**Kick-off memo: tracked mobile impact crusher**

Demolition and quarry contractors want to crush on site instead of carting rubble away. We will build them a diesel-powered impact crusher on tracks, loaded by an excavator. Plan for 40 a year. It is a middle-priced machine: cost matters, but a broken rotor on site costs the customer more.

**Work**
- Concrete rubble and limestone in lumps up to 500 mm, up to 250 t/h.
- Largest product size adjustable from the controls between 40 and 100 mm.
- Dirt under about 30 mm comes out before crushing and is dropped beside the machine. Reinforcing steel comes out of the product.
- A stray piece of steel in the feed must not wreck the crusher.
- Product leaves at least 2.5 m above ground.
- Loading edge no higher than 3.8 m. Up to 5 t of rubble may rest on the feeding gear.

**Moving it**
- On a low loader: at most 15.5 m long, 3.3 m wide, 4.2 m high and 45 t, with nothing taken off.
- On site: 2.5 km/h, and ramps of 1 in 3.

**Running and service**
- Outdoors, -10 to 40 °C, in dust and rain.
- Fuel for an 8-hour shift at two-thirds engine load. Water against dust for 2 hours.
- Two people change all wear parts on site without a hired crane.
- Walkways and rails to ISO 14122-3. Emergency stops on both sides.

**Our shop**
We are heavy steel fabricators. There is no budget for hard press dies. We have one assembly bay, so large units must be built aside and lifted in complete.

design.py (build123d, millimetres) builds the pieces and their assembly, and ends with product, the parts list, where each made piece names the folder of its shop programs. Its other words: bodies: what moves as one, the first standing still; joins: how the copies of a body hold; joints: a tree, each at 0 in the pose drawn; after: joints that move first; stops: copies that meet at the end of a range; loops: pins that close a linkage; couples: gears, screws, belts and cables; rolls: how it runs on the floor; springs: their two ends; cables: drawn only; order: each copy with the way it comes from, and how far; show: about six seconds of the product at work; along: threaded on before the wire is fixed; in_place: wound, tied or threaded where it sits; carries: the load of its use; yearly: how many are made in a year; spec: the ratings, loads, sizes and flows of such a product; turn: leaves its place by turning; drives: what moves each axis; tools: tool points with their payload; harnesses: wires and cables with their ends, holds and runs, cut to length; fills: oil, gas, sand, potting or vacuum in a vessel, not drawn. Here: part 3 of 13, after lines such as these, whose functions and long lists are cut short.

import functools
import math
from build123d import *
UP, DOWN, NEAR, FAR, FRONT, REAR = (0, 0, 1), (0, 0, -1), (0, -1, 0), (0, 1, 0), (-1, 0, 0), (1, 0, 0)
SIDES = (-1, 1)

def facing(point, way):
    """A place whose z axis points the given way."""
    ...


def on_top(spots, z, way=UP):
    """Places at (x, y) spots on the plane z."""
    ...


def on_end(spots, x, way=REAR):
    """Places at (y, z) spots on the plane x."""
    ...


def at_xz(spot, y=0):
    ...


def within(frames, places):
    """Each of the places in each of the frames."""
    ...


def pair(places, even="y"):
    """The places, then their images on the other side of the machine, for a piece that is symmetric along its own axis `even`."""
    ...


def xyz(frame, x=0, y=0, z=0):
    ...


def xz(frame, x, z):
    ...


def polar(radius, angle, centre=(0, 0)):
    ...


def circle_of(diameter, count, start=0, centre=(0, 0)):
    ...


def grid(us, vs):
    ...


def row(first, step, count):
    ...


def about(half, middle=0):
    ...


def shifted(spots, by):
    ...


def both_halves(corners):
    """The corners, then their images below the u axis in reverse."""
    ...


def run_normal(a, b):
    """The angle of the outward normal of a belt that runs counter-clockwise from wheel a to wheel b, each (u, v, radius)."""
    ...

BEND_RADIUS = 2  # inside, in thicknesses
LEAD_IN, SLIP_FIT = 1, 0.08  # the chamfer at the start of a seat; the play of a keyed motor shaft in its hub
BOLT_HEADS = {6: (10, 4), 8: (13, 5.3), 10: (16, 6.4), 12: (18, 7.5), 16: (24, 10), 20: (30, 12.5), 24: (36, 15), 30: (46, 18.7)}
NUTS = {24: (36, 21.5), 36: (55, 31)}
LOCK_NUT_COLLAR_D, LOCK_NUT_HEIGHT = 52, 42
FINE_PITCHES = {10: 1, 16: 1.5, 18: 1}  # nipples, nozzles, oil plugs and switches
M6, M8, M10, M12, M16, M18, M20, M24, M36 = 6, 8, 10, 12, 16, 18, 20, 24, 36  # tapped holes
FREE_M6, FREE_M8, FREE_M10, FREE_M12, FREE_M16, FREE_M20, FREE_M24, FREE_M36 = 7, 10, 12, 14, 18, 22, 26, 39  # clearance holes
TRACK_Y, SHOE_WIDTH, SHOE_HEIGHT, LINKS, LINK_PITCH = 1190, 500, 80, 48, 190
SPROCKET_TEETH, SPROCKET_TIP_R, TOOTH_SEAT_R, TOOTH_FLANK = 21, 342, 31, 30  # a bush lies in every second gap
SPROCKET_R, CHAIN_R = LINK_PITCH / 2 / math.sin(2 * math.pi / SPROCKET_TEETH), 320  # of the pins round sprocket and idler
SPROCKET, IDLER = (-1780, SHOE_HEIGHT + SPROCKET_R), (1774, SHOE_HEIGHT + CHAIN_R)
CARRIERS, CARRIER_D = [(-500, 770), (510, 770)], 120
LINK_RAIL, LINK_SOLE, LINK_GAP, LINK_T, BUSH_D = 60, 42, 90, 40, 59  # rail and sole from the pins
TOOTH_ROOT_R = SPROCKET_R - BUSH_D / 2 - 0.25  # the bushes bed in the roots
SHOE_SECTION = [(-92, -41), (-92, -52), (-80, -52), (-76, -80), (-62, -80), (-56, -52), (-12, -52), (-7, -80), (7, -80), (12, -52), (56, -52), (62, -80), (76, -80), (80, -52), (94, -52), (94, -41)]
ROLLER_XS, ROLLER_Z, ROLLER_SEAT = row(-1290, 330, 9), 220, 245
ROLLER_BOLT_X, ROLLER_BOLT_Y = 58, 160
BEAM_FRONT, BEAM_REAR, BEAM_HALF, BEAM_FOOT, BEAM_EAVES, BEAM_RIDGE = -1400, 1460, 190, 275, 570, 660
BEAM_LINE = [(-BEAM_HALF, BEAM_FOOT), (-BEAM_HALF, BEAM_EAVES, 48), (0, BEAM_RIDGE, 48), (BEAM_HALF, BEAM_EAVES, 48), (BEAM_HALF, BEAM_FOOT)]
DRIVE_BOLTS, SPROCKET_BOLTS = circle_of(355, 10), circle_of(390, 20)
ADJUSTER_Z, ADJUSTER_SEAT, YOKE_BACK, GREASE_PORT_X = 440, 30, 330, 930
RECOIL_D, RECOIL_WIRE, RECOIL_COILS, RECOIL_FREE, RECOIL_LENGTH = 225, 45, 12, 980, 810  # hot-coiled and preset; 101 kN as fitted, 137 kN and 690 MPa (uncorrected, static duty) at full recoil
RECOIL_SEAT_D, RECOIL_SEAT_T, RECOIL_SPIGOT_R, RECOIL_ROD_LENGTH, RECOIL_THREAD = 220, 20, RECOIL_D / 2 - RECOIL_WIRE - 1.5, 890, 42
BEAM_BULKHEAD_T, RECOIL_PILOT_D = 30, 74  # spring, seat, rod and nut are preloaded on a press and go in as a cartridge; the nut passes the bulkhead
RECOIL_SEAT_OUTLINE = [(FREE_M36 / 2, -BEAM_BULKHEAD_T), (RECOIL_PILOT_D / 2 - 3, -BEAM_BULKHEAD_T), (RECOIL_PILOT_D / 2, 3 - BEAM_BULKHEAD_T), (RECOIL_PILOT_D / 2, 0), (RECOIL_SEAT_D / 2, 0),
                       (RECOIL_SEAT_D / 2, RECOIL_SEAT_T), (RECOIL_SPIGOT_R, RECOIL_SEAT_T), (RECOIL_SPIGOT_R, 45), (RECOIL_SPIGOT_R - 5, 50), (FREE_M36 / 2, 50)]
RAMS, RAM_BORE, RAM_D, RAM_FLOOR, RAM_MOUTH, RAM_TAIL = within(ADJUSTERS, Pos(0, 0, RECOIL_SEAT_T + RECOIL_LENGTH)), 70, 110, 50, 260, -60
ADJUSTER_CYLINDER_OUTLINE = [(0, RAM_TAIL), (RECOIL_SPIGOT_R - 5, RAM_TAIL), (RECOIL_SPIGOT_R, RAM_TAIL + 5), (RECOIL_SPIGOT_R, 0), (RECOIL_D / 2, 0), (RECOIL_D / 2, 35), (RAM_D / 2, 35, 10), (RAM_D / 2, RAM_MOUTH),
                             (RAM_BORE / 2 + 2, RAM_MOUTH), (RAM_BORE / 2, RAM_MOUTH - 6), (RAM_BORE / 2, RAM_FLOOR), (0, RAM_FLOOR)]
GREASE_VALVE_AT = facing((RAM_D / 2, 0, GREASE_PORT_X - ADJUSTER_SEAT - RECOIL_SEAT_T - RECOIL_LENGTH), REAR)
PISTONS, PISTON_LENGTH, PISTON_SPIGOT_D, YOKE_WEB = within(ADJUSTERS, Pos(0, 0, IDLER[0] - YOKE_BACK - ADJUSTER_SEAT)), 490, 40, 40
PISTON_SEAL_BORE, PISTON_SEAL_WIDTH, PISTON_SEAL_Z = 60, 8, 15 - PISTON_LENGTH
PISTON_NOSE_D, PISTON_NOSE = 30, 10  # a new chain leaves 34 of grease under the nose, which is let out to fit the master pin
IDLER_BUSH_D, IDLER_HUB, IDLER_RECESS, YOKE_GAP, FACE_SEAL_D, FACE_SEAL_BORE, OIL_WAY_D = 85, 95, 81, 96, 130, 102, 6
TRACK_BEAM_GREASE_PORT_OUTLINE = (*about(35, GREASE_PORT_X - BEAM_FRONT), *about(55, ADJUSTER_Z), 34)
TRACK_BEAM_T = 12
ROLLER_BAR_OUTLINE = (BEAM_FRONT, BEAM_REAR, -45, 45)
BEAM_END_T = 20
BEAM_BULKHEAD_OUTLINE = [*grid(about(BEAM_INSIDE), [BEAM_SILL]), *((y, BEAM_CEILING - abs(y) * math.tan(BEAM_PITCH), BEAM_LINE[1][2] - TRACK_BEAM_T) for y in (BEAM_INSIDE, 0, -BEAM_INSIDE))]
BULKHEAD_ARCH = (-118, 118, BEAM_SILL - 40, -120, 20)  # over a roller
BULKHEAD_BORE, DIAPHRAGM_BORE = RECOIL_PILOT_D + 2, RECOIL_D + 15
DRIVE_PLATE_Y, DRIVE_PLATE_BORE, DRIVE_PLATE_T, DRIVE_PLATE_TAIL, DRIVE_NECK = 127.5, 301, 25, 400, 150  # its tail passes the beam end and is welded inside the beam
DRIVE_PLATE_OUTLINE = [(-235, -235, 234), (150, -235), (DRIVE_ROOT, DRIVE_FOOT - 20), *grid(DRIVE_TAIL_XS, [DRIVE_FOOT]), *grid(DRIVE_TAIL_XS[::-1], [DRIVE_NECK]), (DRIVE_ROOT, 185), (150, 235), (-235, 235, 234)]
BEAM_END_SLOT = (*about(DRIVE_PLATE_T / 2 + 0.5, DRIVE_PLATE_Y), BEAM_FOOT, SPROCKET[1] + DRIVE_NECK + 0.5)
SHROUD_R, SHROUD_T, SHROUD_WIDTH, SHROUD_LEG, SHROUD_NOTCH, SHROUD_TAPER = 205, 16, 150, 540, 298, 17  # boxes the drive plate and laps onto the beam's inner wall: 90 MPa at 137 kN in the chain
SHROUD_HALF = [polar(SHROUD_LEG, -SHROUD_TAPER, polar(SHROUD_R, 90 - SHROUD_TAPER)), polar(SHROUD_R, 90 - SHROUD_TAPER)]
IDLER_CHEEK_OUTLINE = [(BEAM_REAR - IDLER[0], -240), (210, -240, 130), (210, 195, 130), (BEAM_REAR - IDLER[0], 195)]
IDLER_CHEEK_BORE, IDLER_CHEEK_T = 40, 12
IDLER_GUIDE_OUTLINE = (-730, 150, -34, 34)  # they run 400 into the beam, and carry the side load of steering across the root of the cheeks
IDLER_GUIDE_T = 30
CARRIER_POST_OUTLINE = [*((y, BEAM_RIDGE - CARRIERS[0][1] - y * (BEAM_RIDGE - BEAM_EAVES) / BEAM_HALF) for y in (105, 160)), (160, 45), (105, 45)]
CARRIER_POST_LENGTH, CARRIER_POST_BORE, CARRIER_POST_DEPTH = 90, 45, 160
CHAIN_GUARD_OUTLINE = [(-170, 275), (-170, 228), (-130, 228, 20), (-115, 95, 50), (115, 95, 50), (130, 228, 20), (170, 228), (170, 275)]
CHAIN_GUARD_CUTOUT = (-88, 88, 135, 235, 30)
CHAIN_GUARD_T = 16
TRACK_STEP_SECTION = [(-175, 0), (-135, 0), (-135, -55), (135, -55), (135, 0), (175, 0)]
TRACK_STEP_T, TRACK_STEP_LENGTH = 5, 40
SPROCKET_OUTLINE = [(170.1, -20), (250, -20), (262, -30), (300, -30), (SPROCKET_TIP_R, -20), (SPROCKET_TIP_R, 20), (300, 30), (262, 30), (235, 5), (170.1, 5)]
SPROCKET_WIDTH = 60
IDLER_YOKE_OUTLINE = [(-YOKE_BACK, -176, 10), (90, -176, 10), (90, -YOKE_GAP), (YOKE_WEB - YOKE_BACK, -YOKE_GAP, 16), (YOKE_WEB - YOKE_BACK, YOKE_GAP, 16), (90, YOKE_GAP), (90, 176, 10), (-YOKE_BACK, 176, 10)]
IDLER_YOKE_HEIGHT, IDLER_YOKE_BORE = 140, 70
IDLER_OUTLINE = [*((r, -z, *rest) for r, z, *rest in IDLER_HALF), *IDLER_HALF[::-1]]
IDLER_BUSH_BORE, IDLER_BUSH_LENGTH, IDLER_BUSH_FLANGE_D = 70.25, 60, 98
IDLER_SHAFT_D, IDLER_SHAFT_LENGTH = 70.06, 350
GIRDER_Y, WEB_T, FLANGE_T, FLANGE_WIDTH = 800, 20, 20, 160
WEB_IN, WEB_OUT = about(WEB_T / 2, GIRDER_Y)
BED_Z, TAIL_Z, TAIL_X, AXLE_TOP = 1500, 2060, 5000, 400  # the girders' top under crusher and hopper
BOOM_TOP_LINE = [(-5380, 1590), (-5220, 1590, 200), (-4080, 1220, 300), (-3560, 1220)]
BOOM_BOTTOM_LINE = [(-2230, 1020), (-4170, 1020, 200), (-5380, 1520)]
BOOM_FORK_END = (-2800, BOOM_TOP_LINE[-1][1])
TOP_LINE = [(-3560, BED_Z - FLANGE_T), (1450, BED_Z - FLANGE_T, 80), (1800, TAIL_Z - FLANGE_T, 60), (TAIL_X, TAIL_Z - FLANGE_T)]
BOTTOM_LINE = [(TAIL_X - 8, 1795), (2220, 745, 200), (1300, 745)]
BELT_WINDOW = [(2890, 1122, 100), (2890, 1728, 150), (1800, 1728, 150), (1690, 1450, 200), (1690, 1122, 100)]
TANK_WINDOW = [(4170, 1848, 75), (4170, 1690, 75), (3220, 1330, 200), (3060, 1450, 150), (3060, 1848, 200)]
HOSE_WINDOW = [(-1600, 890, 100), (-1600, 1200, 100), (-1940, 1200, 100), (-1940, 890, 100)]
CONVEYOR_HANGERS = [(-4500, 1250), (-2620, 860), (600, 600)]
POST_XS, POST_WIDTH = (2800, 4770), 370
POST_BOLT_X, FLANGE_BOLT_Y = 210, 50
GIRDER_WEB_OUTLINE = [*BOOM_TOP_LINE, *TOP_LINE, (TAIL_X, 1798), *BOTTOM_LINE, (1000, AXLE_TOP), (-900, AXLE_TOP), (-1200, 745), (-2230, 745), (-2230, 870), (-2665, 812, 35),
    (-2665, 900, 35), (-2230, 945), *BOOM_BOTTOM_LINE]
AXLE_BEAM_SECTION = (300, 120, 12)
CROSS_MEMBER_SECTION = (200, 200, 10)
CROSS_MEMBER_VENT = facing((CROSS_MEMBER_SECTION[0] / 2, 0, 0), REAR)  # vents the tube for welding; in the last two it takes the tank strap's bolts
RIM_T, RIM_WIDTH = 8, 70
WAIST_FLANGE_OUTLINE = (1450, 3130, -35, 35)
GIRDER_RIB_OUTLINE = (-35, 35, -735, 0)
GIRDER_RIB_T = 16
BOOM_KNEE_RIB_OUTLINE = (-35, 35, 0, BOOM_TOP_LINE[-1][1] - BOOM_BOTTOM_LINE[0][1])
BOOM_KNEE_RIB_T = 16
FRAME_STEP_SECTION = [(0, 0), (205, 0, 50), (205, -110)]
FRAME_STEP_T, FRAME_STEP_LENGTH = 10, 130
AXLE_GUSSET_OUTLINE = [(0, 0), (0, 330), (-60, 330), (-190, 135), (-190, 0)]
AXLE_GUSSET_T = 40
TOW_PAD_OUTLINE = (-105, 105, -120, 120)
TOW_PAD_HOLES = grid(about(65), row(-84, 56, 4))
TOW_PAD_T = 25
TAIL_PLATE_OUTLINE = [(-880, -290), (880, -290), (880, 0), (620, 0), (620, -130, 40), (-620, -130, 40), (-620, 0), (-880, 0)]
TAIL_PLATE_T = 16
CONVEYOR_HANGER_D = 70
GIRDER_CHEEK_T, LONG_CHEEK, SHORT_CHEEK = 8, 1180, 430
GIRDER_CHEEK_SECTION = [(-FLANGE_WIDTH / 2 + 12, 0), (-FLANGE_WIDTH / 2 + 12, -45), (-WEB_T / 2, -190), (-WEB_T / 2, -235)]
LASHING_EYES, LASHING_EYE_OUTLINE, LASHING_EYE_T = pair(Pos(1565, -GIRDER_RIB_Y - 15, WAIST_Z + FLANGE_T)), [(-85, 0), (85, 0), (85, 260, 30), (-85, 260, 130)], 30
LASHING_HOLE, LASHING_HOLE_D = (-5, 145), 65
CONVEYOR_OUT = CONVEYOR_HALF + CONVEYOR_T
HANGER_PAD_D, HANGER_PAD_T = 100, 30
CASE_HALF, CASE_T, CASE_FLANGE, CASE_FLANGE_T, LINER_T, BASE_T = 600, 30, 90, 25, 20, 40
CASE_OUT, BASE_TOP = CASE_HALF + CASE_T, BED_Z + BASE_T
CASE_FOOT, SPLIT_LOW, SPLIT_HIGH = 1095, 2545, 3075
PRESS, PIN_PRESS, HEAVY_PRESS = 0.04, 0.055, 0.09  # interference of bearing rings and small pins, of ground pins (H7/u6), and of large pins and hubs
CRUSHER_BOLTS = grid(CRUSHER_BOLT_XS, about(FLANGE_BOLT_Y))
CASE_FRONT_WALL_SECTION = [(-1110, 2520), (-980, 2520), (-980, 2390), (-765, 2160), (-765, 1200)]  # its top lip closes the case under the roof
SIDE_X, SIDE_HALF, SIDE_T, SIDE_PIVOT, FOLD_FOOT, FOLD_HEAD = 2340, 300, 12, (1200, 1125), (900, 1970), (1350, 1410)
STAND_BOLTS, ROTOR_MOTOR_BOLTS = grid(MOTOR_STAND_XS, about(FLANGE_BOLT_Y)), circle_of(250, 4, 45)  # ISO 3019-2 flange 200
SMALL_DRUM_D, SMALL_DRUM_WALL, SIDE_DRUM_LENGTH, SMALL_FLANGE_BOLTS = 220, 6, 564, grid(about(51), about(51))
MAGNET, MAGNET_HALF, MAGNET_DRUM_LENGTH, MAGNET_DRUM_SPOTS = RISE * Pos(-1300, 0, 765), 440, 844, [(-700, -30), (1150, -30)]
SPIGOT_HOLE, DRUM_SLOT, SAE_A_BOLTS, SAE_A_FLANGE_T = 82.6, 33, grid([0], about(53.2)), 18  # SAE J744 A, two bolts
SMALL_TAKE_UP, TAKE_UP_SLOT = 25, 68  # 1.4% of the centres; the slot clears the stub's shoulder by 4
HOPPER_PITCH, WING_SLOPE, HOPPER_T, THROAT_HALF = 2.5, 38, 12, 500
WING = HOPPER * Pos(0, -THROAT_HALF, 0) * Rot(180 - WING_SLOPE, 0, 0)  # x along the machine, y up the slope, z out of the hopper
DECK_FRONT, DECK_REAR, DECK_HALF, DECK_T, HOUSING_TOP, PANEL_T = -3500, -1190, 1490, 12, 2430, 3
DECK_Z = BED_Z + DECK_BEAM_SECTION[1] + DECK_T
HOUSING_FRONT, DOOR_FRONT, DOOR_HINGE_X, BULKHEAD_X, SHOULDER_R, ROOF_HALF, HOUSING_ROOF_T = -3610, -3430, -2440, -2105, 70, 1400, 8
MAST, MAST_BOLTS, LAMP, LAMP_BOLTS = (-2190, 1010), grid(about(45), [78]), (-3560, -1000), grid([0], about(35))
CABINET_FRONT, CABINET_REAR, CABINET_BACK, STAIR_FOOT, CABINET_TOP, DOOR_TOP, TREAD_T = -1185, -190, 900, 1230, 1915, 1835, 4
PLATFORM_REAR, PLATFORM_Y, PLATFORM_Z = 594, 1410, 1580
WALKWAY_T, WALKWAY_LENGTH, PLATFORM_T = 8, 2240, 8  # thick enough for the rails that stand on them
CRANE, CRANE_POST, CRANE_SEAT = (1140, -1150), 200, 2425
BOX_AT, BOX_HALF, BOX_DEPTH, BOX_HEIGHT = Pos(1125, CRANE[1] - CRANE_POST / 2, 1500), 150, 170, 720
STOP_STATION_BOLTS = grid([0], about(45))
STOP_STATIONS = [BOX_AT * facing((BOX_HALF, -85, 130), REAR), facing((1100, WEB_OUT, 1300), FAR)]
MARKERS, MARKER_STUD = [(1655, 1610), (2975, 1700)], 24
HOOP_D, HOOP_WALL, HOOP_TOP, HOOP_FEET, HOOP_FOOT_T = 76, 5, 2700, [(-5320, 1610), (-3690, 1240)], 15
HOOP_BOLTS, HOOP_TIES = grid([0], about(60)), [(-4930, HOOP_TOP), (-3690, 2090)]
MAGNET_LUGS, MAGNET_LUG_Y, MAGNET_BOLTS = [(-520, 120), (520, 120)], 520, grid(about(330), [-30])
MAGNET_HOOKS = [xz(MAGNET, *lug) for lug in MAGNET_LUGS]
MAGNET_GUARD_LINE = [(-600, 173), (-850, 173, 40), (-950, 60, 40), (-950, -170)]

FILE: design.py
MAGNET_DRUM_WALL, STUB_RECESS, GUIDE_WAY = 16, 25, (15, 6)  # the way for the strip in the magnet's sole: half width and depth
MAGNET_BLOCK_OUTLINE = [(-450, -132, 10), (1000, -132, 10), (1000, -40, 10), (520, 58, 10), (-450, 58, 10)]  # its tapering pole carries the iron past conveyor and girder
MAGNET_GUARD_LENGTH = 1320
MAGNET_GUARD_RIB_OUTLINE = [*MAGNET_GUARD_LINE, (-980, -170), (-980, 72, 60), (-864, 203, 60), (-600, 203)]
MAGNET_GUARD_RIB_T = 8
MAGNET_GUARD_BAR_SECTION = (30, 30, 3)
MAGNET_GUARD_BAR_LENGTH = 1052
MAGNET_TIE_SECTION = (80, 50, 4)
MAGNET_TIE_LENGTH = 1000
MAGNET_LUG_ROOT = MAGNET_HALF + SIDE_T - MAGNET_LUGS[1][0]
MAGNET_LUG_OUTLINE = [(MAGNET_LUG_ROOT, -110), (40, -35, 30), (40, 45, 30), (MAGNET_LUG_ROOT, 45)]
MAGNET_LUG_T = 25
MAGNET_HOOP_PATH = [(HOOP_FEET[0][0], 0, HOOP_FEET[0][1] + HOOP_FOOT_T), (HOOP_FEET[0][0], 0, HOOP_TOP), (HOOP_FEET[1][0], 0, HOOP_TOP), (HOOP_FEET[1][0], 0, HOOP_FEET[1][1] + HOOP_FOOT_T)]
HOOP_BEND = 300
HOOP_FOOT_OUTLINE = (-55, 55, -80, 80, 8)
HOOP_GUSSET_OUTLINE = [(0, 0), (0, 170), (-200, 170), (-160, 0)]
HOOP_GUSSET_T = 12
MAGNET_GUARD_RIB_US, MAGNET_GUARD_BARS, MAGNET_TIES = about(530), grid([-965], (20, -150)), grid((-350, 300, 750), [195])
MAGNET_DROPS = [math.dist(*ends) for ends in zip(HOOP_TIES, MAGNET_HOOKS)]
MIDDLE_HOOP_TIE, MAGNET_LINK_T, MAGNET_LINK_PITCH = (-4040, HOOP_TOP), 15, MAGNET_DROPS[1] - MAGNET_DROPS[0]
MAGNET_LINK_Y = MAGNET_LUG_Y + (MAGNET_LUG_T + MAGNET_LINK_T) / 2

# ---------------------------------------------------------------- Sizes: service crane
CRANE_AT, SLEW_HEIGHT, SLEW_BOLTS, COLUMN_BOLTS = Pos(*CRANE, CRANE_SEAT), 55, circle_of(320, 4, 45), grid(about(45), about(90))
JIB_PIVOT, JIB_DROOP, LUFF_FOOT, LUFF_ON_JIB = (1180, 3170), 4.5, (1265, 2570), (140, -80)
JIB = at_xz(JIB_PIVOT, CRANE[1]) * Rot(0, JIB_DROOP, 0)
LUFF_HEAD, JIB_AXIS, JIB_TIP, REACH_PINS = xz(JIB, *LUFF_ON_JIB), -140, 1340, [(370, 8), (1300, -12)]
WINCH, WINCH_BOLTS = (1085, 3020), grid([0], about(85))
CRANE_BRACKET_SECTION = [(-220, 0), (-220, -115), (220, -115), (220, 0)]
CRANE_BRACKET_T, CRANE_BRACKET_LENGTH = 12, 340
CRANE_BRACKET_LID_OUTLINE = (-220, 220, -125, 0)
CRANE_BRACKET_LID_T = 20
CRANE_ARM_SECTION = (260, 200, 10)
CRANE_ARM_LENGTH = 450
CRANE_ARM_CAP_OUTLINE = (-140, 140, -100, 100, 10)
CRANE_ARM_CAP_T = 8
CRANE_STEP_SECTION = [(0, 80), (0, 0), (-110, 0), (-150, 90)]
CRANE_STEP_T, CRANE_STEP_LENGTH = 5, 310
CRANE_POST_SECTION = (CRANE_POST, CRANE_POST, 10)
CRANE_POST_LENGTH = 1070
CRANE_SEAT_OUTLINE = (-175, 175, -160, 160, 20)
CRANE_SEAT_BORE, CRANE_SEAT_T = 80, 25
SLEW_DRIVE = "worm slewing drive 250 with hydraulic motor, 1500 N m"
COLUMN_FOOT_D, COLUMN_FOOT_T = 290, 20
COLUMN_CHEEK_OUTLINE = [(1050, 2500), (1270, 2500), (1320, 2560, 30), (1240, 2700, 100), (1215, 3060, 100), (1260, 3200, 50), (1130, 3320, 60), (950, 3200, 60), (975, 2880, 100)]
COLUMN_CHEEK_T = 12
COLUMN_CHEEK_Y = 53
WINCH_AT = facing((WINCH[0], CRANE[1] - COLUMN_CHEEK_Y - COLUMN_CHEEK_T / 2, WINCH[1]), NEAR)
COLUMN_BACK_SECTION = [(1065, 2500), (1065, 2560), (990, 2880), (968, 3180)]
COLUMN_BACK_T, COLUMN_BACK_LENGTH = 10, 94
JIB_TUBE_SECTION = (120, 160, 8)
JIB_TUBE_LENGTH = 1020
JIB_ROOT_PLATE_OUTLINE = [(-75, 0, 50), (0, 95, 50), (320, -70), (420, -200), (200, -200)]
JIB_ROOT_PLATE_T = 10
JIB_HEAD_PLATE_OUTLINE = [(760, -190), (1220, -190), (1220, 60, 15), (800, 60, 15), (760, -40)]
JIB_HEAD_PLATE_HOLES = [(1080, -30)]
JIB_HEAD_PLATE_SLOT = (20, 80, 9, [(930, -55)])
JIB_HEAD_PLATE_BORE, JIB_HEAD_PLATE_T = 90, 10
JIB_EXTENSION_SECTION = (80, 120, 6)
JIB_EXTENSION_LENGTH = 1120
JIB_TUBE_START, JIB_PLATE_Y, REACH_LUG_Y, REACH_LUG_T = 200, (JIB_TUBE_SECTION[0] + JIB_ROOT_PLATE_T) / 2, 27, 12
CRANE_BRACKET_AT, CRANE_STEP = Pos(1230, -WEB_OUT, 770), (1100, 1240)
CRANE_ARM_AT = Pos(CRANE[0], -WEB_OUT, CRANE_BRACKET_AT.position.Z + CRANE_BRACKET_LENGTH + CRANE_BRACKET_LID_T + CRANE_ARM_SECTION[1] / 2)
LUFFER, REACHER = "hydraulic cylinder 63/35 x 290 with holding valve, wide eyes, 200 bar", "hydraulic cylinder 50/30 x 710, 200 bar"
SLIDE_LENGTH, SLIDE_PLAY = 20, 0.5  # the extension runs in two acetal collars, which are cut to suit the tubes; 11 MPa at full reach
JIB_SLIDES = [JIB * Pos(u, 0, JIB_AXIS) for u in (JIB_TUBE_START + JIB_TUBE_LENGTH - SLIDE_LENGTH / 2, JIB_TIP - JIB_EXTENSION_LENGTH + SLIDE_LENGTH / 2)]
SLIDE_SCREWS = [facing((0, 0, -JIB_TUBE_SECTION[1] / 2), DOWN), Pos(0, 0, JIB_EXTENSION_SECTION[2] - JIB_EXTENSION_SECTION[1] / 2)]
ROPE_D, ROPE_Y, WINCH_BARREL_D, WINCH_FLANGE_D, WINCH_DRUM_ZS, WINCH_AXLE_D = 6, 115, 110, 140, (15, 97), 60  # 19 rope diameters on the drum
SHEAVE_PITCH_D, SHEAVE_D, SHEAVE_WIDTH, SHEAVE_AXLE_D, UNIT_PLAY = 126, 140, 22, 40, 0.1  # 21 on the sheave
SHEAVE_U = 1290
SHEAVE_AT = JIB * facing((SHEAVE_U, -ROPE_Y, JIB_AXIS), NEAR)
ROPE_FALL = Pos(SHEAVE_AT.position) * Pos(SHEAVE_PITCH_D / 2, 0, 0)
HOOK_AT, HOOK_LIFT = ROPE_FALL * Pos(0, 0, -190), 2400  # wound up
WINCH_UNIT, SHEAVE_UNIT = "winch 500 kg: hydraulic motor 125 cm3 with brake, drum 110 x 70 for 6 mm rope", "rope sheave 140 on ball bearings, with weld-on axle and rope guard"
# The rising hook lifts a forked striker under the sheave; its valve vents the crane valve's pilot line, which stops hoisting and running out
LIMIT_AT, LIMIT_BOLTS = JIB * Pos(SHEAVE_U, 0, JIB_AXIS - JIB_EXTENSION_SECTION[1] / 2), grid(about(35), [0])
LIMIT_FOOT_OUTLINE, LIMIT_BODY_OUTLINE, LIMIT_HEIGHT = (-48, 48, -25, 25, 6), (-20, 20, -25, 25, 4), 55
STRIKER_R, STRIKER_T, STRIKER_HALF, STRIKER_ANGLES, STRIKER_SLOT = 95, 6, 20, (-125, -115, -20), 10  # angles of its back, the slot's end and its mouth
CRANE_VALVE_AT, CRANE_VALVE_BOLTS, CRANE_VALVE_ZS = Pos(CRANE[0], CRANE[1] + CRANE_POST / 2, 2050), grid([0], about(110)), row(-66, 44, 4)


def under_wing(x, up_slope, depth):
    """(y, z) of a point below the hopper wing's inner face, at the rear face of a post side that stands at x."""
    point = xyz(WING, 0, up_slope, depth)
    return (point[1], point[2] - (x + HOPPER_T / 2 - point[0]) * math.tan(math.radians(HOPPER_PITCH)))


# ---------------------------------------------------------------- Sizes: electrics

BOARD_SIZE, BOARD_T, BOARD_BOLTS, SPACER_D, SPACER_FOOT_D, SPACER_LENGTH = (200, 180), 2, grid(about(88), about(78)), 12, 30, 15
BOARD_AT = BOX_AT * facing((0, -PANEL_T - SPACER_LENGTH, 440), NEAR)
FUSE_BOX_AT, FUSE_BOX_SIZE, FUSE_BOX_BOLTS = facing((-560, -CABINET_BACK - PANEL_T, 1790), NEAR), (240, 140, 80), grid(about(135), [0])
BACKING_BUSHES = [*within(STOP_STATIONS[0], on_top(STOP_STATION_BOLTS, -PANEL_T - SPACER_LENGTH, DOWN)), *within(FUSE_BOX_AT, on_top(FUSE_BOX_BOLTS, -PANEL_T - SPACER_LENGTH, DOWN))]
CASE_SWITCH_X, CASE_SWITCH_THREAD, CASE_SWITCH_HEIGHT = -900, CASE_FLANGE_T - 3, 35
CASE_SWITCHES = pair(facing((CASE_SWITCH_X, -CASE_OUT - CASE_FLANGE / 2, SPLIT_LOW - CASE_FLANGE_T), DOWN))
GROMMET_D, GROMMET_BORE, STOP_LEAD_D = 40, 32, 16
BOX_GROMMET = facing((34 - BOX_HALF, 0, 60), FAR)
CABINET_GROMMETS = [facing((CABINET_REAR, -945, 1545), REAR), *on_end([(-965, 1460), (-1025, 1460)], CABINET_FRONT, FRONT), facing((-1090, -CABINET_BACK, 1680), FAR)]
DECK_CABLE_HOLES, DECK_CABLE_D = [(-2290, -980), (-2440, -1010)], 70
ROOF_CABLE_D = 30
TIE_BAR_WIDTH, TIE_BAR_HALF, TIE_BAR_HEIGHT, TIE_BAR_TOE = 20, 340, 30, 385
TIE_BAR_SECTION = [(-TIE_BAR_TOE, 0), (-TIE_BAR_HALF, 0), (-TIE_BAR_HALF, TIE_BAR_HEIGHT), (TIE_BAR_HALF, TIE_BAR_HEIGHT), (TIE_BAR_HALF, 0), (TIE_BAR_TOE, 0)]
BRANCH_BESIDE, TRUNK_BESIDE = 17, 22  # from the middle of a tie bar to that of the conduit
TIE_BARS = {  # what each is welded to, its middle, its direction, and the way it stands off
    "girder": ("Girder web-1", (620, -WEB_OUT, 1440), REAR, NEAR),
    "platform": ("Platform-1", (198, -960, PLATFORM_Z - PLATFORM_T), REAR, DOWN),
    "cabinet": ("Cabinet body-1", (-640, -CABINET_BACK - PANEL_T, 1560), REAR, NEAR),
    "under deck": ("Deck beam-3", (-1650, -995, BED_Z), REAR, DOWN),
    "deck": ("Deck plate-1", (-2460, -480, DECK_Z), FAR, UP),
    "near bulkhead": ("Housing bulkhead-1", (BULKHEAD_X - PANEL_T, -480, 2340), NEAR, FRONT),
    "far bulkhead": ("Housing bulkhead-1", (BULKHEAD_X - PANEL_T, 480, 2340), NEAR, FRONT),
    "roof": ("Housing roof-1", (-2920, LAMP[1], HOUSING_TOP - HOUSING_ROOF_T), REAR, DOWN),
    "case": ("Case front wall-1", (CASE_FRONT_WALL_SECTION[-1][0], 0, 2110), NEAR, FRONT),
    "cross member": ("Cross member-2", (1320, 0, 1400), NEAR, UP),
    "near tail": ("Girder web-1", (2300, 20 - WEB_OUT, 1830), FRONT, FAR),
    "far tail": ("Girder web-2", (2300, WEB_OUT - 20, 1830), REAR, NEAR),
}
BREAKOUTS = {  # where the main harness branches, and its way there
    "in box": ((1090, -1330, 1700), DOWN), "at post": ((1005, -1020, 1500), FAR),
    "in cabinet": ((-955, -960, 1538), FRONT),
    "at roof": ((-2200, -980, 2150), UP), "at tanks": ((-2170, -560, 2340), FAR), "between tanks": ((-1960, -400, 2200), REAR),
    "at valves": ((-1060, -700, 1780), UP), "near case": ((-860, -470, 2080), FAR), "far case": ((-810, 404, 2115), FAR),
    "near side": ((1300, -560, 1450), FAR), "far side": ((1305, 480, 1440), FAR), "near markers": ((1570, -650, 1540), REAR), "far markers": ((1570, 650, 1540), REAR),
}


# ---------------------------------------------------------------- Sketch features

def outline(corners, mode=Mode.ADD):
    """A polygon; a corner (u, v, radius) is rounded."""
    edges, stops = [], []
    for before, corner, after in zip(corners[-1:] + corners[:-1], corners, corners[1:] + corners[:1]):
        here = Vector(*corner[:2])
        if len(corner) > 2 and corner[2]:
            back, on = (Vector(*before[:2]) - here).normalized(), (Vector(*after[:2]) - here).normalized()
            half = math.acos(back.dot(on)) / 2
            reach = corner[2] / math.tan(half)
            stops.append((here + back * reach, here + (back + on).normalized() * corner[2] * (1 / math.sin(half) - 1), here + on * reach))
        else:
            stops.append((here,))
    for stop, following in zip(stops, stops[1:] + stops[:1]):
        if len(stop) == 3:
            edges.append(Edge.make_three_point_arc(*stop))
        if (following[0] - stop[-1]).length > 1e-6:
            edges.append(Edge.make_line(stop[-1], following[0]))
    face = Face(Wire(edges))
    add(face if face.normal_at().Z > 0 else -face, mode=mode)


def window(corners):
    outline(corners, Mode.SUBTRACT)


def rect(u0, u1, v0, v1, radius=0, mode=Mode.ADD):
    outline([(u0, v0, radius), (u1, v0, radius), (u1, v1, radius), (u0, v1, radius)], mode)


def cutout(u0, u1, v0, v1, radius=0):
    rect(u0, u1, v0, v1, radius, Mode.SUBTRACT)


def discs(diameter, spots=((0, 0),), mode=Mode.ADD):
    with Locations(*spots):
        Circle(diameter / 2, mode=mode)


def holes(diameter, spots=((0, 0),)):
    discs(diameter, spots, Mode.SUBTRACT)


def slots(length, width, radius, spots):
    with Locations(*spots):
        RectangleRounded(length, width, radius, mode=Mode.SUBTRACT)


def drum_seats(spots, turns):
    """Holes for the bearings of two small drums and for the motor of the second, with slots through which the drums go in, and one along the belt in which the first is taken up."""
    seats = [Pos(*spot) * Rot(0, 0, turn) for spot, turn in zip(spots, turns)]
    with Locations(*seats):
        holes(SPIGOT_HOLE)
        holes(M12, SMALL_FLANGE_BOLTS)
        cutout(-DRUM_SLOT, DRUM_SLOT, 0, SMALL_DRUM_D)
    outward = (Vector(*spots[0]) - Vector(*spots[1])).normalized()
    with Locations(Vector(*spots[0]) + outward * SMALL_TAKE_UP / 2):
        SlotCenterToCenter(SMALL_TAKE_UP, TAKE_UP_SLOT, math.degrees(math.atan2(outward.Y, outward.X)), mode=Mode.SUBTRACT)
    with Locations(seats[1] * Rot(0, 0, 90)):
        holes(M10, SAE_A_BOLTS)


def hollow(width, height, wall):
    """A rectangular hollow section."""
    RectangleRounded(width, height, 2 * wall)
    RectangleRounded(width - 2 * wall, height - 2 * wall, wall, mode=Mode.SUBTRACT)


def strip(line, thickness):
    """The section of a bent sheet. One face follows the line, the metal lies to its left (right, if negative); a corner's third number is that face's radius."""
    points = [Vector(*p[:2]) for p in line]
    ways = [(b - a).normalized() for a, b in zip(points, points[1:])]
    face, back, t = [], [], abs(thickness)
    for corner, point, come, go in zip(line, points, ways[:1] + ways, ways + ways[-1:]):
        across = point + Vector(-come.Y - go.Y, come.X + go.X) * (thickness / (1 + come.dot(go)))
        turn = come.cross(go).Z * thickness
        radius = 0 if abs(turn) < 1e-9 else corner[2] if len(corner) > 2 else t * (BEND_RADIUS + (turn > 0))
        face.append((point.X, point.Y, radius))
        back.append((across.X, across.Y, radius and radius + (-t if turn > 0 else t)))
    outline(face + back[::-1])


def wrap(wheels, out=0):
    """The line of a belt round wheels (u, v, radius), counter-clockwise."""
    edges, normals = [], [run_normal(a, b) for a, b in zip(wheels, wheels[1:] + wheels[:1])]
    for a, b, come, go in zip(wheels, wheels[1:] + wheels[:1], normals, normals[1:] + normals[:1]):
        edges.append(Edge.make_line(polar(a[2] + out, come, a), polar(b[2] + out, come, b)))
        edges.append(Edge.make_three_point_arc(*(polar(b[2] + out, come + (go - come) % 360 * f, b) for f in (0, 0.5, 1))))
    return Wire(edges)


def band(wheels, thickness):
    add(Face(wrap(wheels, thickness)))
    add(Face(wrap(wheels)), mode=Mode.SUBTRACT)


def drill(places, diameter, depth):
    """Holes that go down the z axis of each place."""
    with Locations(*places):
        Cylinder(diameter / 2, depth, align=(Align.CENTER, Align.CENTER, Align.MAX), mode=Mode.SUBTRACT)


def bent_tube(points, diameter, wall, radius):
    with BuildPart() as part:
        with BuildLine() as path:
            FilletPolyline(*points, radius=radius)
        with BuildSketch(Plane(points[0], z_dir=Vector(points[1]) - Vector(points[0]))):
            discs(diameter)
            if wall:
                holes(diameter - 2 * wall)
        sweep(path=path.wire())
    return part.part


def stepped_shaft(start, seats):
    """Seats (diameter, end) that follow each other along z, with a lead-in at each step."""
    with BuildPart() as part:
        for diameter, end in seats:
            with BuildSketch(Plane.XY.offset(start)):
                discs(diameter)
            extrude(amount=end - start)
            start = end
        chamfer([step.sort_by(SortBy.RADIUS)[-1] for step in part.edges().filter_by(GeomType.CIRCLE).group_by(Axis.Z)], LEAD_IN)
    return part.part


@functools.cache
def make_bolt(size, length):
    """Hexagon bolt, ISO 4017."""
    flats, height = BOLT_HEADS[size]
    with BuildPart() as part:
        with BuildSketch():
            RegularPolygon(flats / 2, 6, major_radius=False)
        extrude(amount=height)
        with BuildSketch():
            discs(size)
        extrude(amount=-length)
    return part.part


def make_nut(size):
    """Hexagon nut, ISO 4032."""
    with BuildPart() as part:
        with BuildSketch():
            RegularPolygon(NUTS[size][0] / 2, 6, major_radius=False)
            holes(size)
        extrude(amount=NUTS[size][1])
    return part.part


def make_recoil_nut():
    """Hexagon nut M36 with a nylon insert, ISO 7040."""
    with BuildPart() as part:
        add(make_nut(M36))
        with BuildSketch():
            discs(LOCK_NUT_COLLAR_D)
            holes(M36)
        extrude(amount=LOCK_NUT_HEIGHT)
        fillet(part.faces().sort_by(Axis.Z)[-1].outer_wire().edges(), 4)
    return part.part


def screwed_fitting(thread, length, flats, height, head):
    """A thread below z = 0, a hexagon above it, and on that a head of revolution."""
    with BuildPart() as part:
        with BuildSketch():
            RegularPolygon(flats / 2, 6, major_radius=False)
        extrude(amount=height)
        with BuildSketch(Plane.XZ):
            outline([(0, -length), (thread / 2, -length), (thread / 2, height), *head])
        revolve(axis=Axis.Z)
    return part.part

# ---------------------------------------------------------------- Undercarriage


def make_track_beam():
    """An open-bottomed beam whose ridge sheds dirt."""
    with BuildPart() as part:
        with BuildSketch(Plane.YZ):
            strip(BEAM_LINE, -TRACK_BEAM_T)
        extrude(amount=BEAM_REAR - BEAM_FRONT)
        with BuildSketch(Plane.XZ):  # grease port
            rect(*TRACK_BEAM_GREASE_PORT_OUTLINE)
        extrude(amount=BEAM_HALF, both=True, mode=Mode.SUBTRACT)
    return part.part


def make_roller_bar():
    with BuildPart() as part:
        with BuildSketch():
            rect(*ROLLER_BAR_OUTLINE)
            holes(M16, [(x + d, 0) for x in ROLLER_XS for d in about(ROLLER_BOLT_X)])
        extrude(amount=BEAM_FOOT - ROLLER_SEAT)
    return part.part


def make_beam_end():
    with BuildPart() as part:
        with BuildSketch(Plane.YZ):
            outline(BEAM_LINE)
            cutout(*BEAM_END_SLOT)
        extrude(amount=BEAM_END_T / 2, both=True)
    return part.part


def make_beam_bulkhead():
    # takes the thrust of the recoil spring, or the moment of the front axle
    with BuildPart() as part:
        with BuildSketch(Plane.YZ):
            outline(BEAM_BULKHEAD_OUTLINE)
            cutout(*BULKHEAD_ARCH)
            holes(BULKHEAD_BORE)
        extrude(amount=-BEAM_BULKHEAD_T)
    return part.part


def make_beam_diaphragm():
    """Backs the rear axle; the recoil spring passes through it."""
    with BuildPart() as part:
        with BuildSketch(Plane.YZ):
            outline(BEAM_BULKHEAD_OUTLINE)
            holes(DIAPHRAGM_BORE)
        extrude(amount=-BEAM_BULKHEAD_T)
    return part.part


def make_drive_plate():
    with BuildPart() as part:
        with BuildSketch(Plane.XZ):
            outline(DRIVE_PLATE_OUTLINE)
            holes(DRIVE_PLATE_BORE)
            holes(FREE_M16, [(v, u) for u, v in DRIVE_BOLTS])
        extrude(amount=DRIVE_PLATE_T / 2, both=True)
    return part.part


def make_drive_shroud():
    """A hoop round the travel motor, whose legs run on along the track beam."""
    wall = BEAM_HALF - DRIVE_PLATE_Y - DRIVE_PLATE_T / 2
    with BuildPart() as part:
        with BuildSketch(Plane.XZ):
            with BuildLine():
                for out in (0, SHROUD_T):
                    end, root, low_root, low_end = both_halves([polar(out, 90 - SHROUD_TAPER, spot) for spot in SHROUD_HALF])
                    Line(end, root)
                    ThreePointArc(root, (-SHROUD_R - out, 0), low_root)
                    Line(low_root, low_end)
                for inner, outer in zip(both_halves(SHROUD_HALF[:1]), (end, low_end)):
                    Line(inner, outer)
            make_face()
        extrude(amount=SHROUD_WIDTH, dir=FAR)
        for side in SIDES:  # room for the beam
            with BuildSketch(Plane(Rot(0, side * SHROUD_TAPER, 0)).offset(side * SHROUD_R)):
                rect(SHROUD_NOTCH, SHROUD_LEG, 0, wall)
            extrude(amount=side * SHROUD_T, mode=Mode.SUBTRACT)
    return part.part


def make_idler_cheek():
    with BuildPart() as part:
        with BuildSketch(Plane.XZ):
            outline(IDLER_CHEEK_OUTLINE)
            holes(IDLER_CHEEK_BORE)
        extrude(amount=IDLER_CHEEK_T / 2, both=True)
    return part.part


def make_idler_guide():
    with BuildPart() as part:
        with BuildSketch():
            rect(*IDLER_GUIDE_OUTLINE)
        extrude(amount=IDLER_GUIDE_T / 2, both=True)
    return part.part


def make_carrier_post():
    with BuildPart() as part:
        with BuildSketch(Plane.YZ):
            outline(CARRIER_POST_OUTLINE)
        extrude(amount=CARRIER_POST_LENGTH / 2, both=True)
        with BuildSketch(Plane.XZ):
            discs(CARRIER_POST_BORE)
        extrude(amount=-CARRIER_POST_DEPTH, mode=Mode.SUBTRACT)
    return part.part


def make_chain_guard():
    with BuildPart() as part:
        with BuildSketch(Plane.XZ):
            outline(CHAIN_GUARD_OUTLINE)
            cutout(*CHAIN_GUARD_CUTOUT)
        extrude(amount=CHAIN_GUARD_T / 2, both=True)
    return part.part


def make_track_step():
    with BuildPart() as part:
        with BuildSketch():
            strip(TRACK_STEP_SECTION, -TRACK_STEP_T)
        extrude(amount=TRACK_STEP_LENGTH / 2, both=True)
    return part.part


def make_track_roller_shaft():
    with BuildPart() as part:
        with BuildSketch():  # collars
            discs(84)
            rect(-76, 76, -5, 25)
            cutout(-50, 50, 25, 50)
        extrude(amount=185, both=True)
        with BuildSketch():
            rect(-80, 80, -50, 50)
        extrude(amount=110, both=True, mode=Mode.SUBTRACT)
        with BuildSketch():
            discs(56)
        extrude(amount=110, both=True)
        drill([facing((x, 25, z), FAR) for x, z in grid(about(ROLLER_BOLT_X), about(ROLLER_BOLT_Y))], FREE_M16, 30)
    return part.part


def make_track_roller():
    with BuildPart() as part:
        with BuildSketch(Plane.XZ):
            outline([(28.1, -109), (95, -109), (95, -95), (80, -88), (80, -40), (68, -30), (68, 30), (80, 40), (80, 88), (95, 95), (95, 109), (28.1, 109)])
        revolve(axis=Axis.Z)
    return part.part


def make_carrier_shaft():
    with BuildPart() as part:
        with BuildSketch(Plane.XZ):
            outline([(0, -160), (22.55, -160), (22.55, 60), (32, 60), (32, 80), (0, 80)])
        revolve(axis=Axis.Z)
    return part.part


def make_carrier_roller():
    with BuildPart() as part:
        with BuildSketch(Plane.XZ):
            outline([(22.6, -100), (CARRIER_D / 2, -100), (CARRIER_D / 2, 100, 6), (45, 100), (42, 110), (0, 110), (0, 80.5), (32.5, 80.5), (32.5, 59.5), (22.6, 59.5)])
        revolve(axis=Axis.Z)
    return part.part


def make_travel_motor():
    with BuildPart() as part:
        with BuildSketch(Plane.XZ):
            outline([(0, -320), (120, -320, 15), (120, -220), (150, -200), (150, -115), (200, -115), (200, -90), (165, -90), (165, -59), (100, -59), (100, 120), (120, 120), (120, 150), (0, 150)])
        revolve(axis=Axis.Z)
        drill(on_top(DRIVE_BOLTS, -90), M16, 25)
    return part.part


def make_travel_hub():
    with BuildPart() as part:
        with BuildSketch(Plane.XZ):
            outline([(100.1, -58), (215, -58), (215, -20), (170, -20), (170, 215, 12), (150, 215), (146, 228), (0, 228), (0, 151), (121, 151), (121, 119), (100.1, 119)])
        revolve(axis=Axis.Z)
        drill(on_top(SPROCKET_BOLTS, -20), M16, 38)
        with BuildSketch(Plane.XY.offset(228)):  # oil plugs and cover screws
            discs(30, circle_of(200, 2))
            discs(16, circle_of(262, 12))
        extrude(amount=6)
    return part.part


def make_sprocket():
    with BuildPart() as part:
        with BuildSketch(Plane.XZ):
            outline(SPROCKET_OUTLINE)
        revolve(axis=Axis.Z)
        with BuildSketch():
            with PolarLocations(TOOTH_ROOT_R + TOOTH_SEAT_R - TOOTH_SEAT_R / math.sin(math.radians(TOOTH_FLANK)), SPROCKET_TEETH):  # the flanks open wider than a bush swings
                outline([polar(96, TOOTH_FLANK), (0, 0, TOOTH_SEAT_R), polar(96, -TOOTH_FLANK)])
            discs(FREE_M16, SPROCKET_BOLTS)
        extrude(amount=SPROCKET_WIDTH / 2, both=True, mode=Mode.SUBTRACT)
    return part.part


def make_idler_yoke():
    # slides between the guides
    with BuildPart() as part:
        with BuildSketch():
            outline(IDLER_YOKE_OUTLINE)
        extrude(amount=IDLER_YOKE_HEIGHT / 2, both=True)
        with BuildSketch(Plane.XZ):
            discs(IDLER_YOKE_BORE)
        extrude(amount=BEAM_HALF, both=True, mode=Mode.SUBTRACT)
        drill(on_end([(0, ADJUSTER_Z - IDLER[1])], -YOKE_BACK, FRONT), PISTON_SPIGOT_D, YOKE_WEB)
    return part.part


def make_idler():
    with BuildPart() as part:
        with BuildSketch(Plane.XZ):
            outline(IDLER_OUTLINE)
        revolve(axis=Axis.Z)
    return part.part


def make_idler_bush():
    # runs in oil; its flange takes the side thrust
    with BuildPart() as part:
        with BuildSketch():
            discs(IDLER_BUSH_FLANGE_D)
            holes(IDLER_BUSH_BORE)
        extrude(amount=YOKE_GAP - IDLER_RECESS - 0.3)
        with BuildSketch():
            discs(IDLER_BUSH_D + 2 * PRESS)
            holes(IDLER_BUSH_BORE)
        extrude(amount=-IDLER_BUSH_LENGTH)
        chamfer(part.edges().group_by(Axis.Z)[0], 1.5)
    return part.part


def make_idler_seal():
    # keeps the oil in the hub
    with BuildPart() as part:
        with BuildSketch():
            discs(FACE_SEAL_D)
            holes(FACE_SEAL_BORE)
        extrude(amount=YOKE_GAP - IDLER_RECESS)
    return part.part


def make_idler_shaft():
    with BuildPart() as part:
        add(plain_pin(IDLER_SHAFT_D, IDLER_SHAFT_LENGTH))
        drill([Pos(0, 0, IDLER_SHAFT_LENGTH / 2)], M16, 16)  # filler and oil way
        drill([Pos(0, 0, IDLER_SHAFT_LENGTH / 2)], M16 - FINE_PITCHES[M16], IDLER_SHAFT_LENGTH / 2 - 6)
        drill(on_end([(0, 14)], IDLER_SHAFT_D / 2), OIL_WAY_D, IDLER_SHAFT_D / 2)
    return part.part


def make_oil_plug():
    with BuildPart() as part:
        with BuildSketch():
            discs(M16)
        extrude(amount=-10)
        with BuildSketch():
            RegularPolygon(4, 6, major_radius=False)
        extrude(amount=-5, mode=Mode.SUBTRACT)
    return part.part


def make_recoil_seat():
    with BuildPart() as part:
        with BuildSketch(Plane.XZ):
            outline(RECOIL_SEAT_OUTLINE)
        revolve(axis=Axis.Z)
    return part.part


def make_recoil_spring():
    # lets the idler give way when a stone gets into the chain
    with BuildPart() as part:
        with BuildSketch():
            discs(RECOIL_D)
            holes(RECOIL_D - 2 * RECOIL_WIRE)
        extrude(amount=RECOIL_LENGTH)
    return part.part


def make_recoil_rod():
    with BuildPart() as part:
        with BuildSketch():
            discs(M36)
        extrude(amount=-RECOIL_ROD_LENGTH)
    return part.part


def make_adjuster_cylinder():
    # grease pumped in behind the piston tensions the chain
    with BuildPart() as part:
        with BuildSketch(Plane.XZ):
            outline(ADJUSTER_CYLINDER_OUTLINE)
        revolve(axis=Axis.Z)
        drill(on_top([(0, 0)], RAM_TAIL, DOWN), M36, RECOIL_THREAD + 14)
        drill([GREASE_VALVE_AT], M16, RAM_D / 2)
    return part.part


def make_adjuster_piston():
    with BuildPart() as part:
        with BuildSketch():
            discs(RAM_BORE - 0.1)
        extrude(amount=-PISTON_LENGTH)
        with BuildSketch():
            discs(PISTON_SPIGOT_D + PIN_PRESS)
        extrude(amount=YOKE_WEB - 2)
        chamfer(part.edges().group_by(Axis.Z)[0] + part.edges().group_by(Axis.Z)[-1], 2)
        with BuildSketch(Plane.XY.offset(-PISTON_LENGTH)):
            discs(PISTON_NOSE_D)
        extrude(amount=-PISTON_NOSE)
        with BuildSketch(Plane.XY.offset(PISTON_SEAL_Z)):
            discs(RAM_BORE)
            holes(PISTON_SEAL_BORE)
        extrude(amount=PISTON_SEAL_WIDTH, mode=Mode.SUBTRACT)
    return part.part


def make_piston_seal():
    with BuildPart() as part:
        with BuildSketch():
            discs(RAM_BORE + 0.6)
            holes(PISTON_SEAL_BORE - 0.6)
        extrude(amount=PISTON_SEAL_WIDTH - 1)
    return part.part


def make_grease_valve():
    return screwed_fitting(M16, 14, 22, 30, [(3, 36), (3.3, 42), (0, 44)])


def make_track_chain():
    with BuildPart() as part:
        path = wrap([(*SPROCKET, SPROCKET_R), (*IDLER, CHAIN_R), *((*c, CARRIER_D / 2 + LINK_RAIL + 2) for c in CARRIERS[::-1])])
        pins, run = [tuple(path.position_at(0))[:2]], 0
        while len(pins) < LINKS:  # each pin lies one pitch from the last
            run += LINK_PITCH
            run += LINK_PITCH - (path.position_at(run / path.length) - Vector(pins[-1])).length
            pins.append(tuple(path.position_at(run / path.length))[:2])
        links = [Pos((a[0] + b[0]) / 2, (a[1] + b[1]) / 2) * Rot(0, 0, math.degrees(math.atan2(b[1] - a[1], b[0] - a[0]))) for a, b in zip(pins, pins[1:] + pins[:1])]
        with BuildSketch(Plane.XZ.offset(LINK_GAP / 2), Plane.XZ.offset(-LINK_GAP / 2 - LINK_T)) as strands:
            discs(76, pins)
            with Locations(*links):
                outline([(-82, -LINK_SOLE), (82, -LINK_SOLE), (88, 0), (72, LINK_RAIL), (-72, LINK_RAIL), (-88, 0)])
                for s in SIDES:  # nut windows
                    window([(s * 10, -22), (s * 48, -22), (s * 42, 22), (s * 14, 22)])
            holes(CARRIER_D + 0.2, CARRIERS)
        with BuildSketch(Plane.XZ.offset(LINK_GAP / 2 + LINK_T + 2)) as bushes:
            discs(BUSH_D, pins)
        with BuildSketch(Plane.XZ.offset(SHOE_WIDTH / 2)) as shoes:
            with Locations(*links):
                outline(SHOE_SECTION)
        add([extrude(sketch.sketch, amount=width, dir=NEAR, mode=Mode.PRIVATE) for sketch, width in ((strands, LINK_T), (bushes, -LINK_GAP - 2 * LINK_T - 4), (shoes, -SHOE_WIDTH))])
    return part.part


# ---------------------------------------------------------------- Main frame


def make_girder_web():
    with BuildPart() as part:
        with BuildSketch(Plane.XZ):
            outline(GIRDER_WEB_OUTLINE)
            window(BELT_WINDOW)
            window(TANK_WINDOW)
            window(HOSE_WINDOW)
            holes(FREE_M24, CONVEYOR_HANGERS)
            holes(M12, MARKERS)
            holes(M6, shifted(STOP_STATION_BOLTS, xz(STOP_STATIONS[1], 0, 0)))
        extrude(amount=WEB_T / 2, both=True)
    return part.part


def make_axle_beam():
    with BuildPart() as part:
        with BuildSketch(Plane.XZ):
            hollow(*AXLE_BEAM_SECTION)
        extrude(amount=TRACK_Y - BEAM_HALF, both=True)
    return part.part


def make_cross_member():
    with BuildPart() as part:
        with BuildSketch(Plane.XZ):
            hollow(*CROSS_MEMBER_SECTION)
        extrude(amount=WEB_IN, both=True)
        drill([CROSS_MEMBER_VENT], M10, CROSS_MEMBER_SECTION[2])
    return part.part


def make_top_flange():
    with BuildPart() as part:
        with BuildSketch(Plane.XZ):
            strip(TOP_LINE, FLANGE_T)
        extrude(amount=FLANGE_WIDTH / 2, both=True)
        drill(on_top(CRUSHER_BOLTS + STAND_BOLTS, BED_Z), M20, FLANGE_T)
        drill(on_top(grid([x + d for x in POST_XS for d in about(POST_BOLT_X)], about(FLANGE_BOLT_Y)), TAIL_Z), M20, FLANGE_T)
    return part.part


def make_bottom_flange():
    with BuildPart() as part:
        with BuildSketch(Plane.XZ):
            strip(BOTTOM_LINE, FLANGE_T)
        extrude(amount=FLANGE_WIDTH / 2, both=True)
    return part.part


def make_boom_top_flange():
    with BuildPart() as part:
        with BuildSketch(Plane.XZ):
            strip([*BOOM_TOP_LINE[:-1], BOOM_FORK_END], FLANGE_T)
        extrude(amount=FLANGE_WIDTH / 2, both=True)
        with BuildSketch(Plane.XY.offset(BOOM_FORK_END[1])):
            rect(BOOM_TOP_LINE[-1][0] - 1, BOOM_FORK_END[0], *about(WEB_T / 2 + 1))
        extrude(amount=FLANGE_T, mode=Mode.SUBTRACT)
        drill(within([at_xz(spot) for spot in HOOP_FEET], on_top(HOOP_BOLTS, 0)), M12, FLANGE_T)
    return part.part


def make_boom_bottom_flange():
    with BuildPart() as part:
        with BuildSketch(Plane.XZ):
            strip(BOOM_BOTTOM_LINE, FLANGE_T)
        extrude(amount=FLANGE_WIDTH / 2, both=True)
    return part.part


def window_rim(corners, side):
    """A flat bar rolled to the window, with its ends 2 apart."""
    with BuildPart() as part:
        start, end = Vector(*corners[0][:2]), Vector(*corners[-1][:2])
        middle, gap = (start + end) / 2, (start - end).normalized()
        with BuildSketch(Plane.XZ):
            strip([tuple(middle + gap)[:2], *corners, tuple(middle - gap)[:2]], side * RIM_T)
        extrude(amount=RIM_WIDTH / 2, both=True)
    return part.part


def make_belt_window_rim():
    return window_rim(BELT_WINDOW, 1)


def make_tank_window_rim():
    return window_rim(TANK_WINDOW, -1)


def make_hose_window_rim():
    return window_rim(HOSE_WINDOW, 1)


def make_waist_flange():
    with BuildPart() as part:
        with BuildSketch():
            rect(*WAIST_FLANGE_OUTLINE)
        extrude(amount=FLANGE_T)
    return part.part


def make_girder_rib():
    with BuildPart() as part:
        with BuildSketch(Plane.YZ):
            rect(*GIRDER_RIB_OUTLINE)
        extrude(amount=GIRDER_RIB_T / 2, both=True)
    return part.part


def make_boom_knee_rib():
    with BuildPart() as part:
        with BuildSketch(Plane.YZ):
            rect(*BOOM_KNEE_RIB_OUTLINE)
        extrude(amount=BOOM_KNEE_RIB_T / 2, both=True)
    return part.part


def make_frame_step():
    with BuildPart() as part:
        with BuildSketch(Plane.XZ):
            strip(FRAME_STEP_SECTION, -FRAME_STEP_T)
        extrude(amount=FRAME_STEP_LENGTH)
    return part.part


def make_axle_gusset():
    with BuildPart() as part:
        with BuildSketch(Plane.YZ):
            outline(AXLE_GUSSET_OUTLINE)
        extrude(amount=AXLE_GUSSET_T / 2, both=True)
    return part.part


def make_tow_pad():
    with BuildPart() as part:
        with BuildSketch(Plane.XZ):
            rect(*TOW_PAD_OUTLINE)
            holes(M20, TOW_PAD_HOLES)
        extrude(amount=TOW_PAD_T / 2, both=True)
    return part.part


def make_tail_plate():
    with BuildPart() as part:
        with BuildSketch(Plane.YZ):
            outline(TAIL_PLATE_OUTLINE)
        extrude(amount=TAIL_PLATE_T)
    return part.part


def girder_cheek(length):
    """Boxes the top flange in where springs and hopper posts stand on it."""
    with BuildPart() as part:
        with BuildSketch(Plane.YZ):
            strip(GIRDER_CHEEK_SECTION, -GIRDER_CHEEK_T)
        extrude(amount=length / 2, both=True)
    return part.part


def make_long_girder_cheek():
    return girder_cheek(LONG_CHEEK)


def make_short_girder_cheek():
    return girder_cheek(SHORT_CHEEK)


def make_lashing_eye():
    """Takes the chain that holds the machine on the low loader."""
    with BuildPart() as part:
        with BuildSketch(Plane.XZ):
            outline(LASHING_EYE_OUTLINE)
            holes(LASHING_HOLE_D, [LASHING_HOLE])
        extrude(amount=LASHING_EYE_T / 2, both=True)
    return part.part


def make_conveyor_hanger():
    with BuildPart() as part:
        with BuildSketch():
            discs(CONVEYOR_HANGER_D)
            holes(FREE_M24)
        extrude(amount=WEB_IN - CONVEYOR_OUT - HANGER_PAD_T)
    return part.part
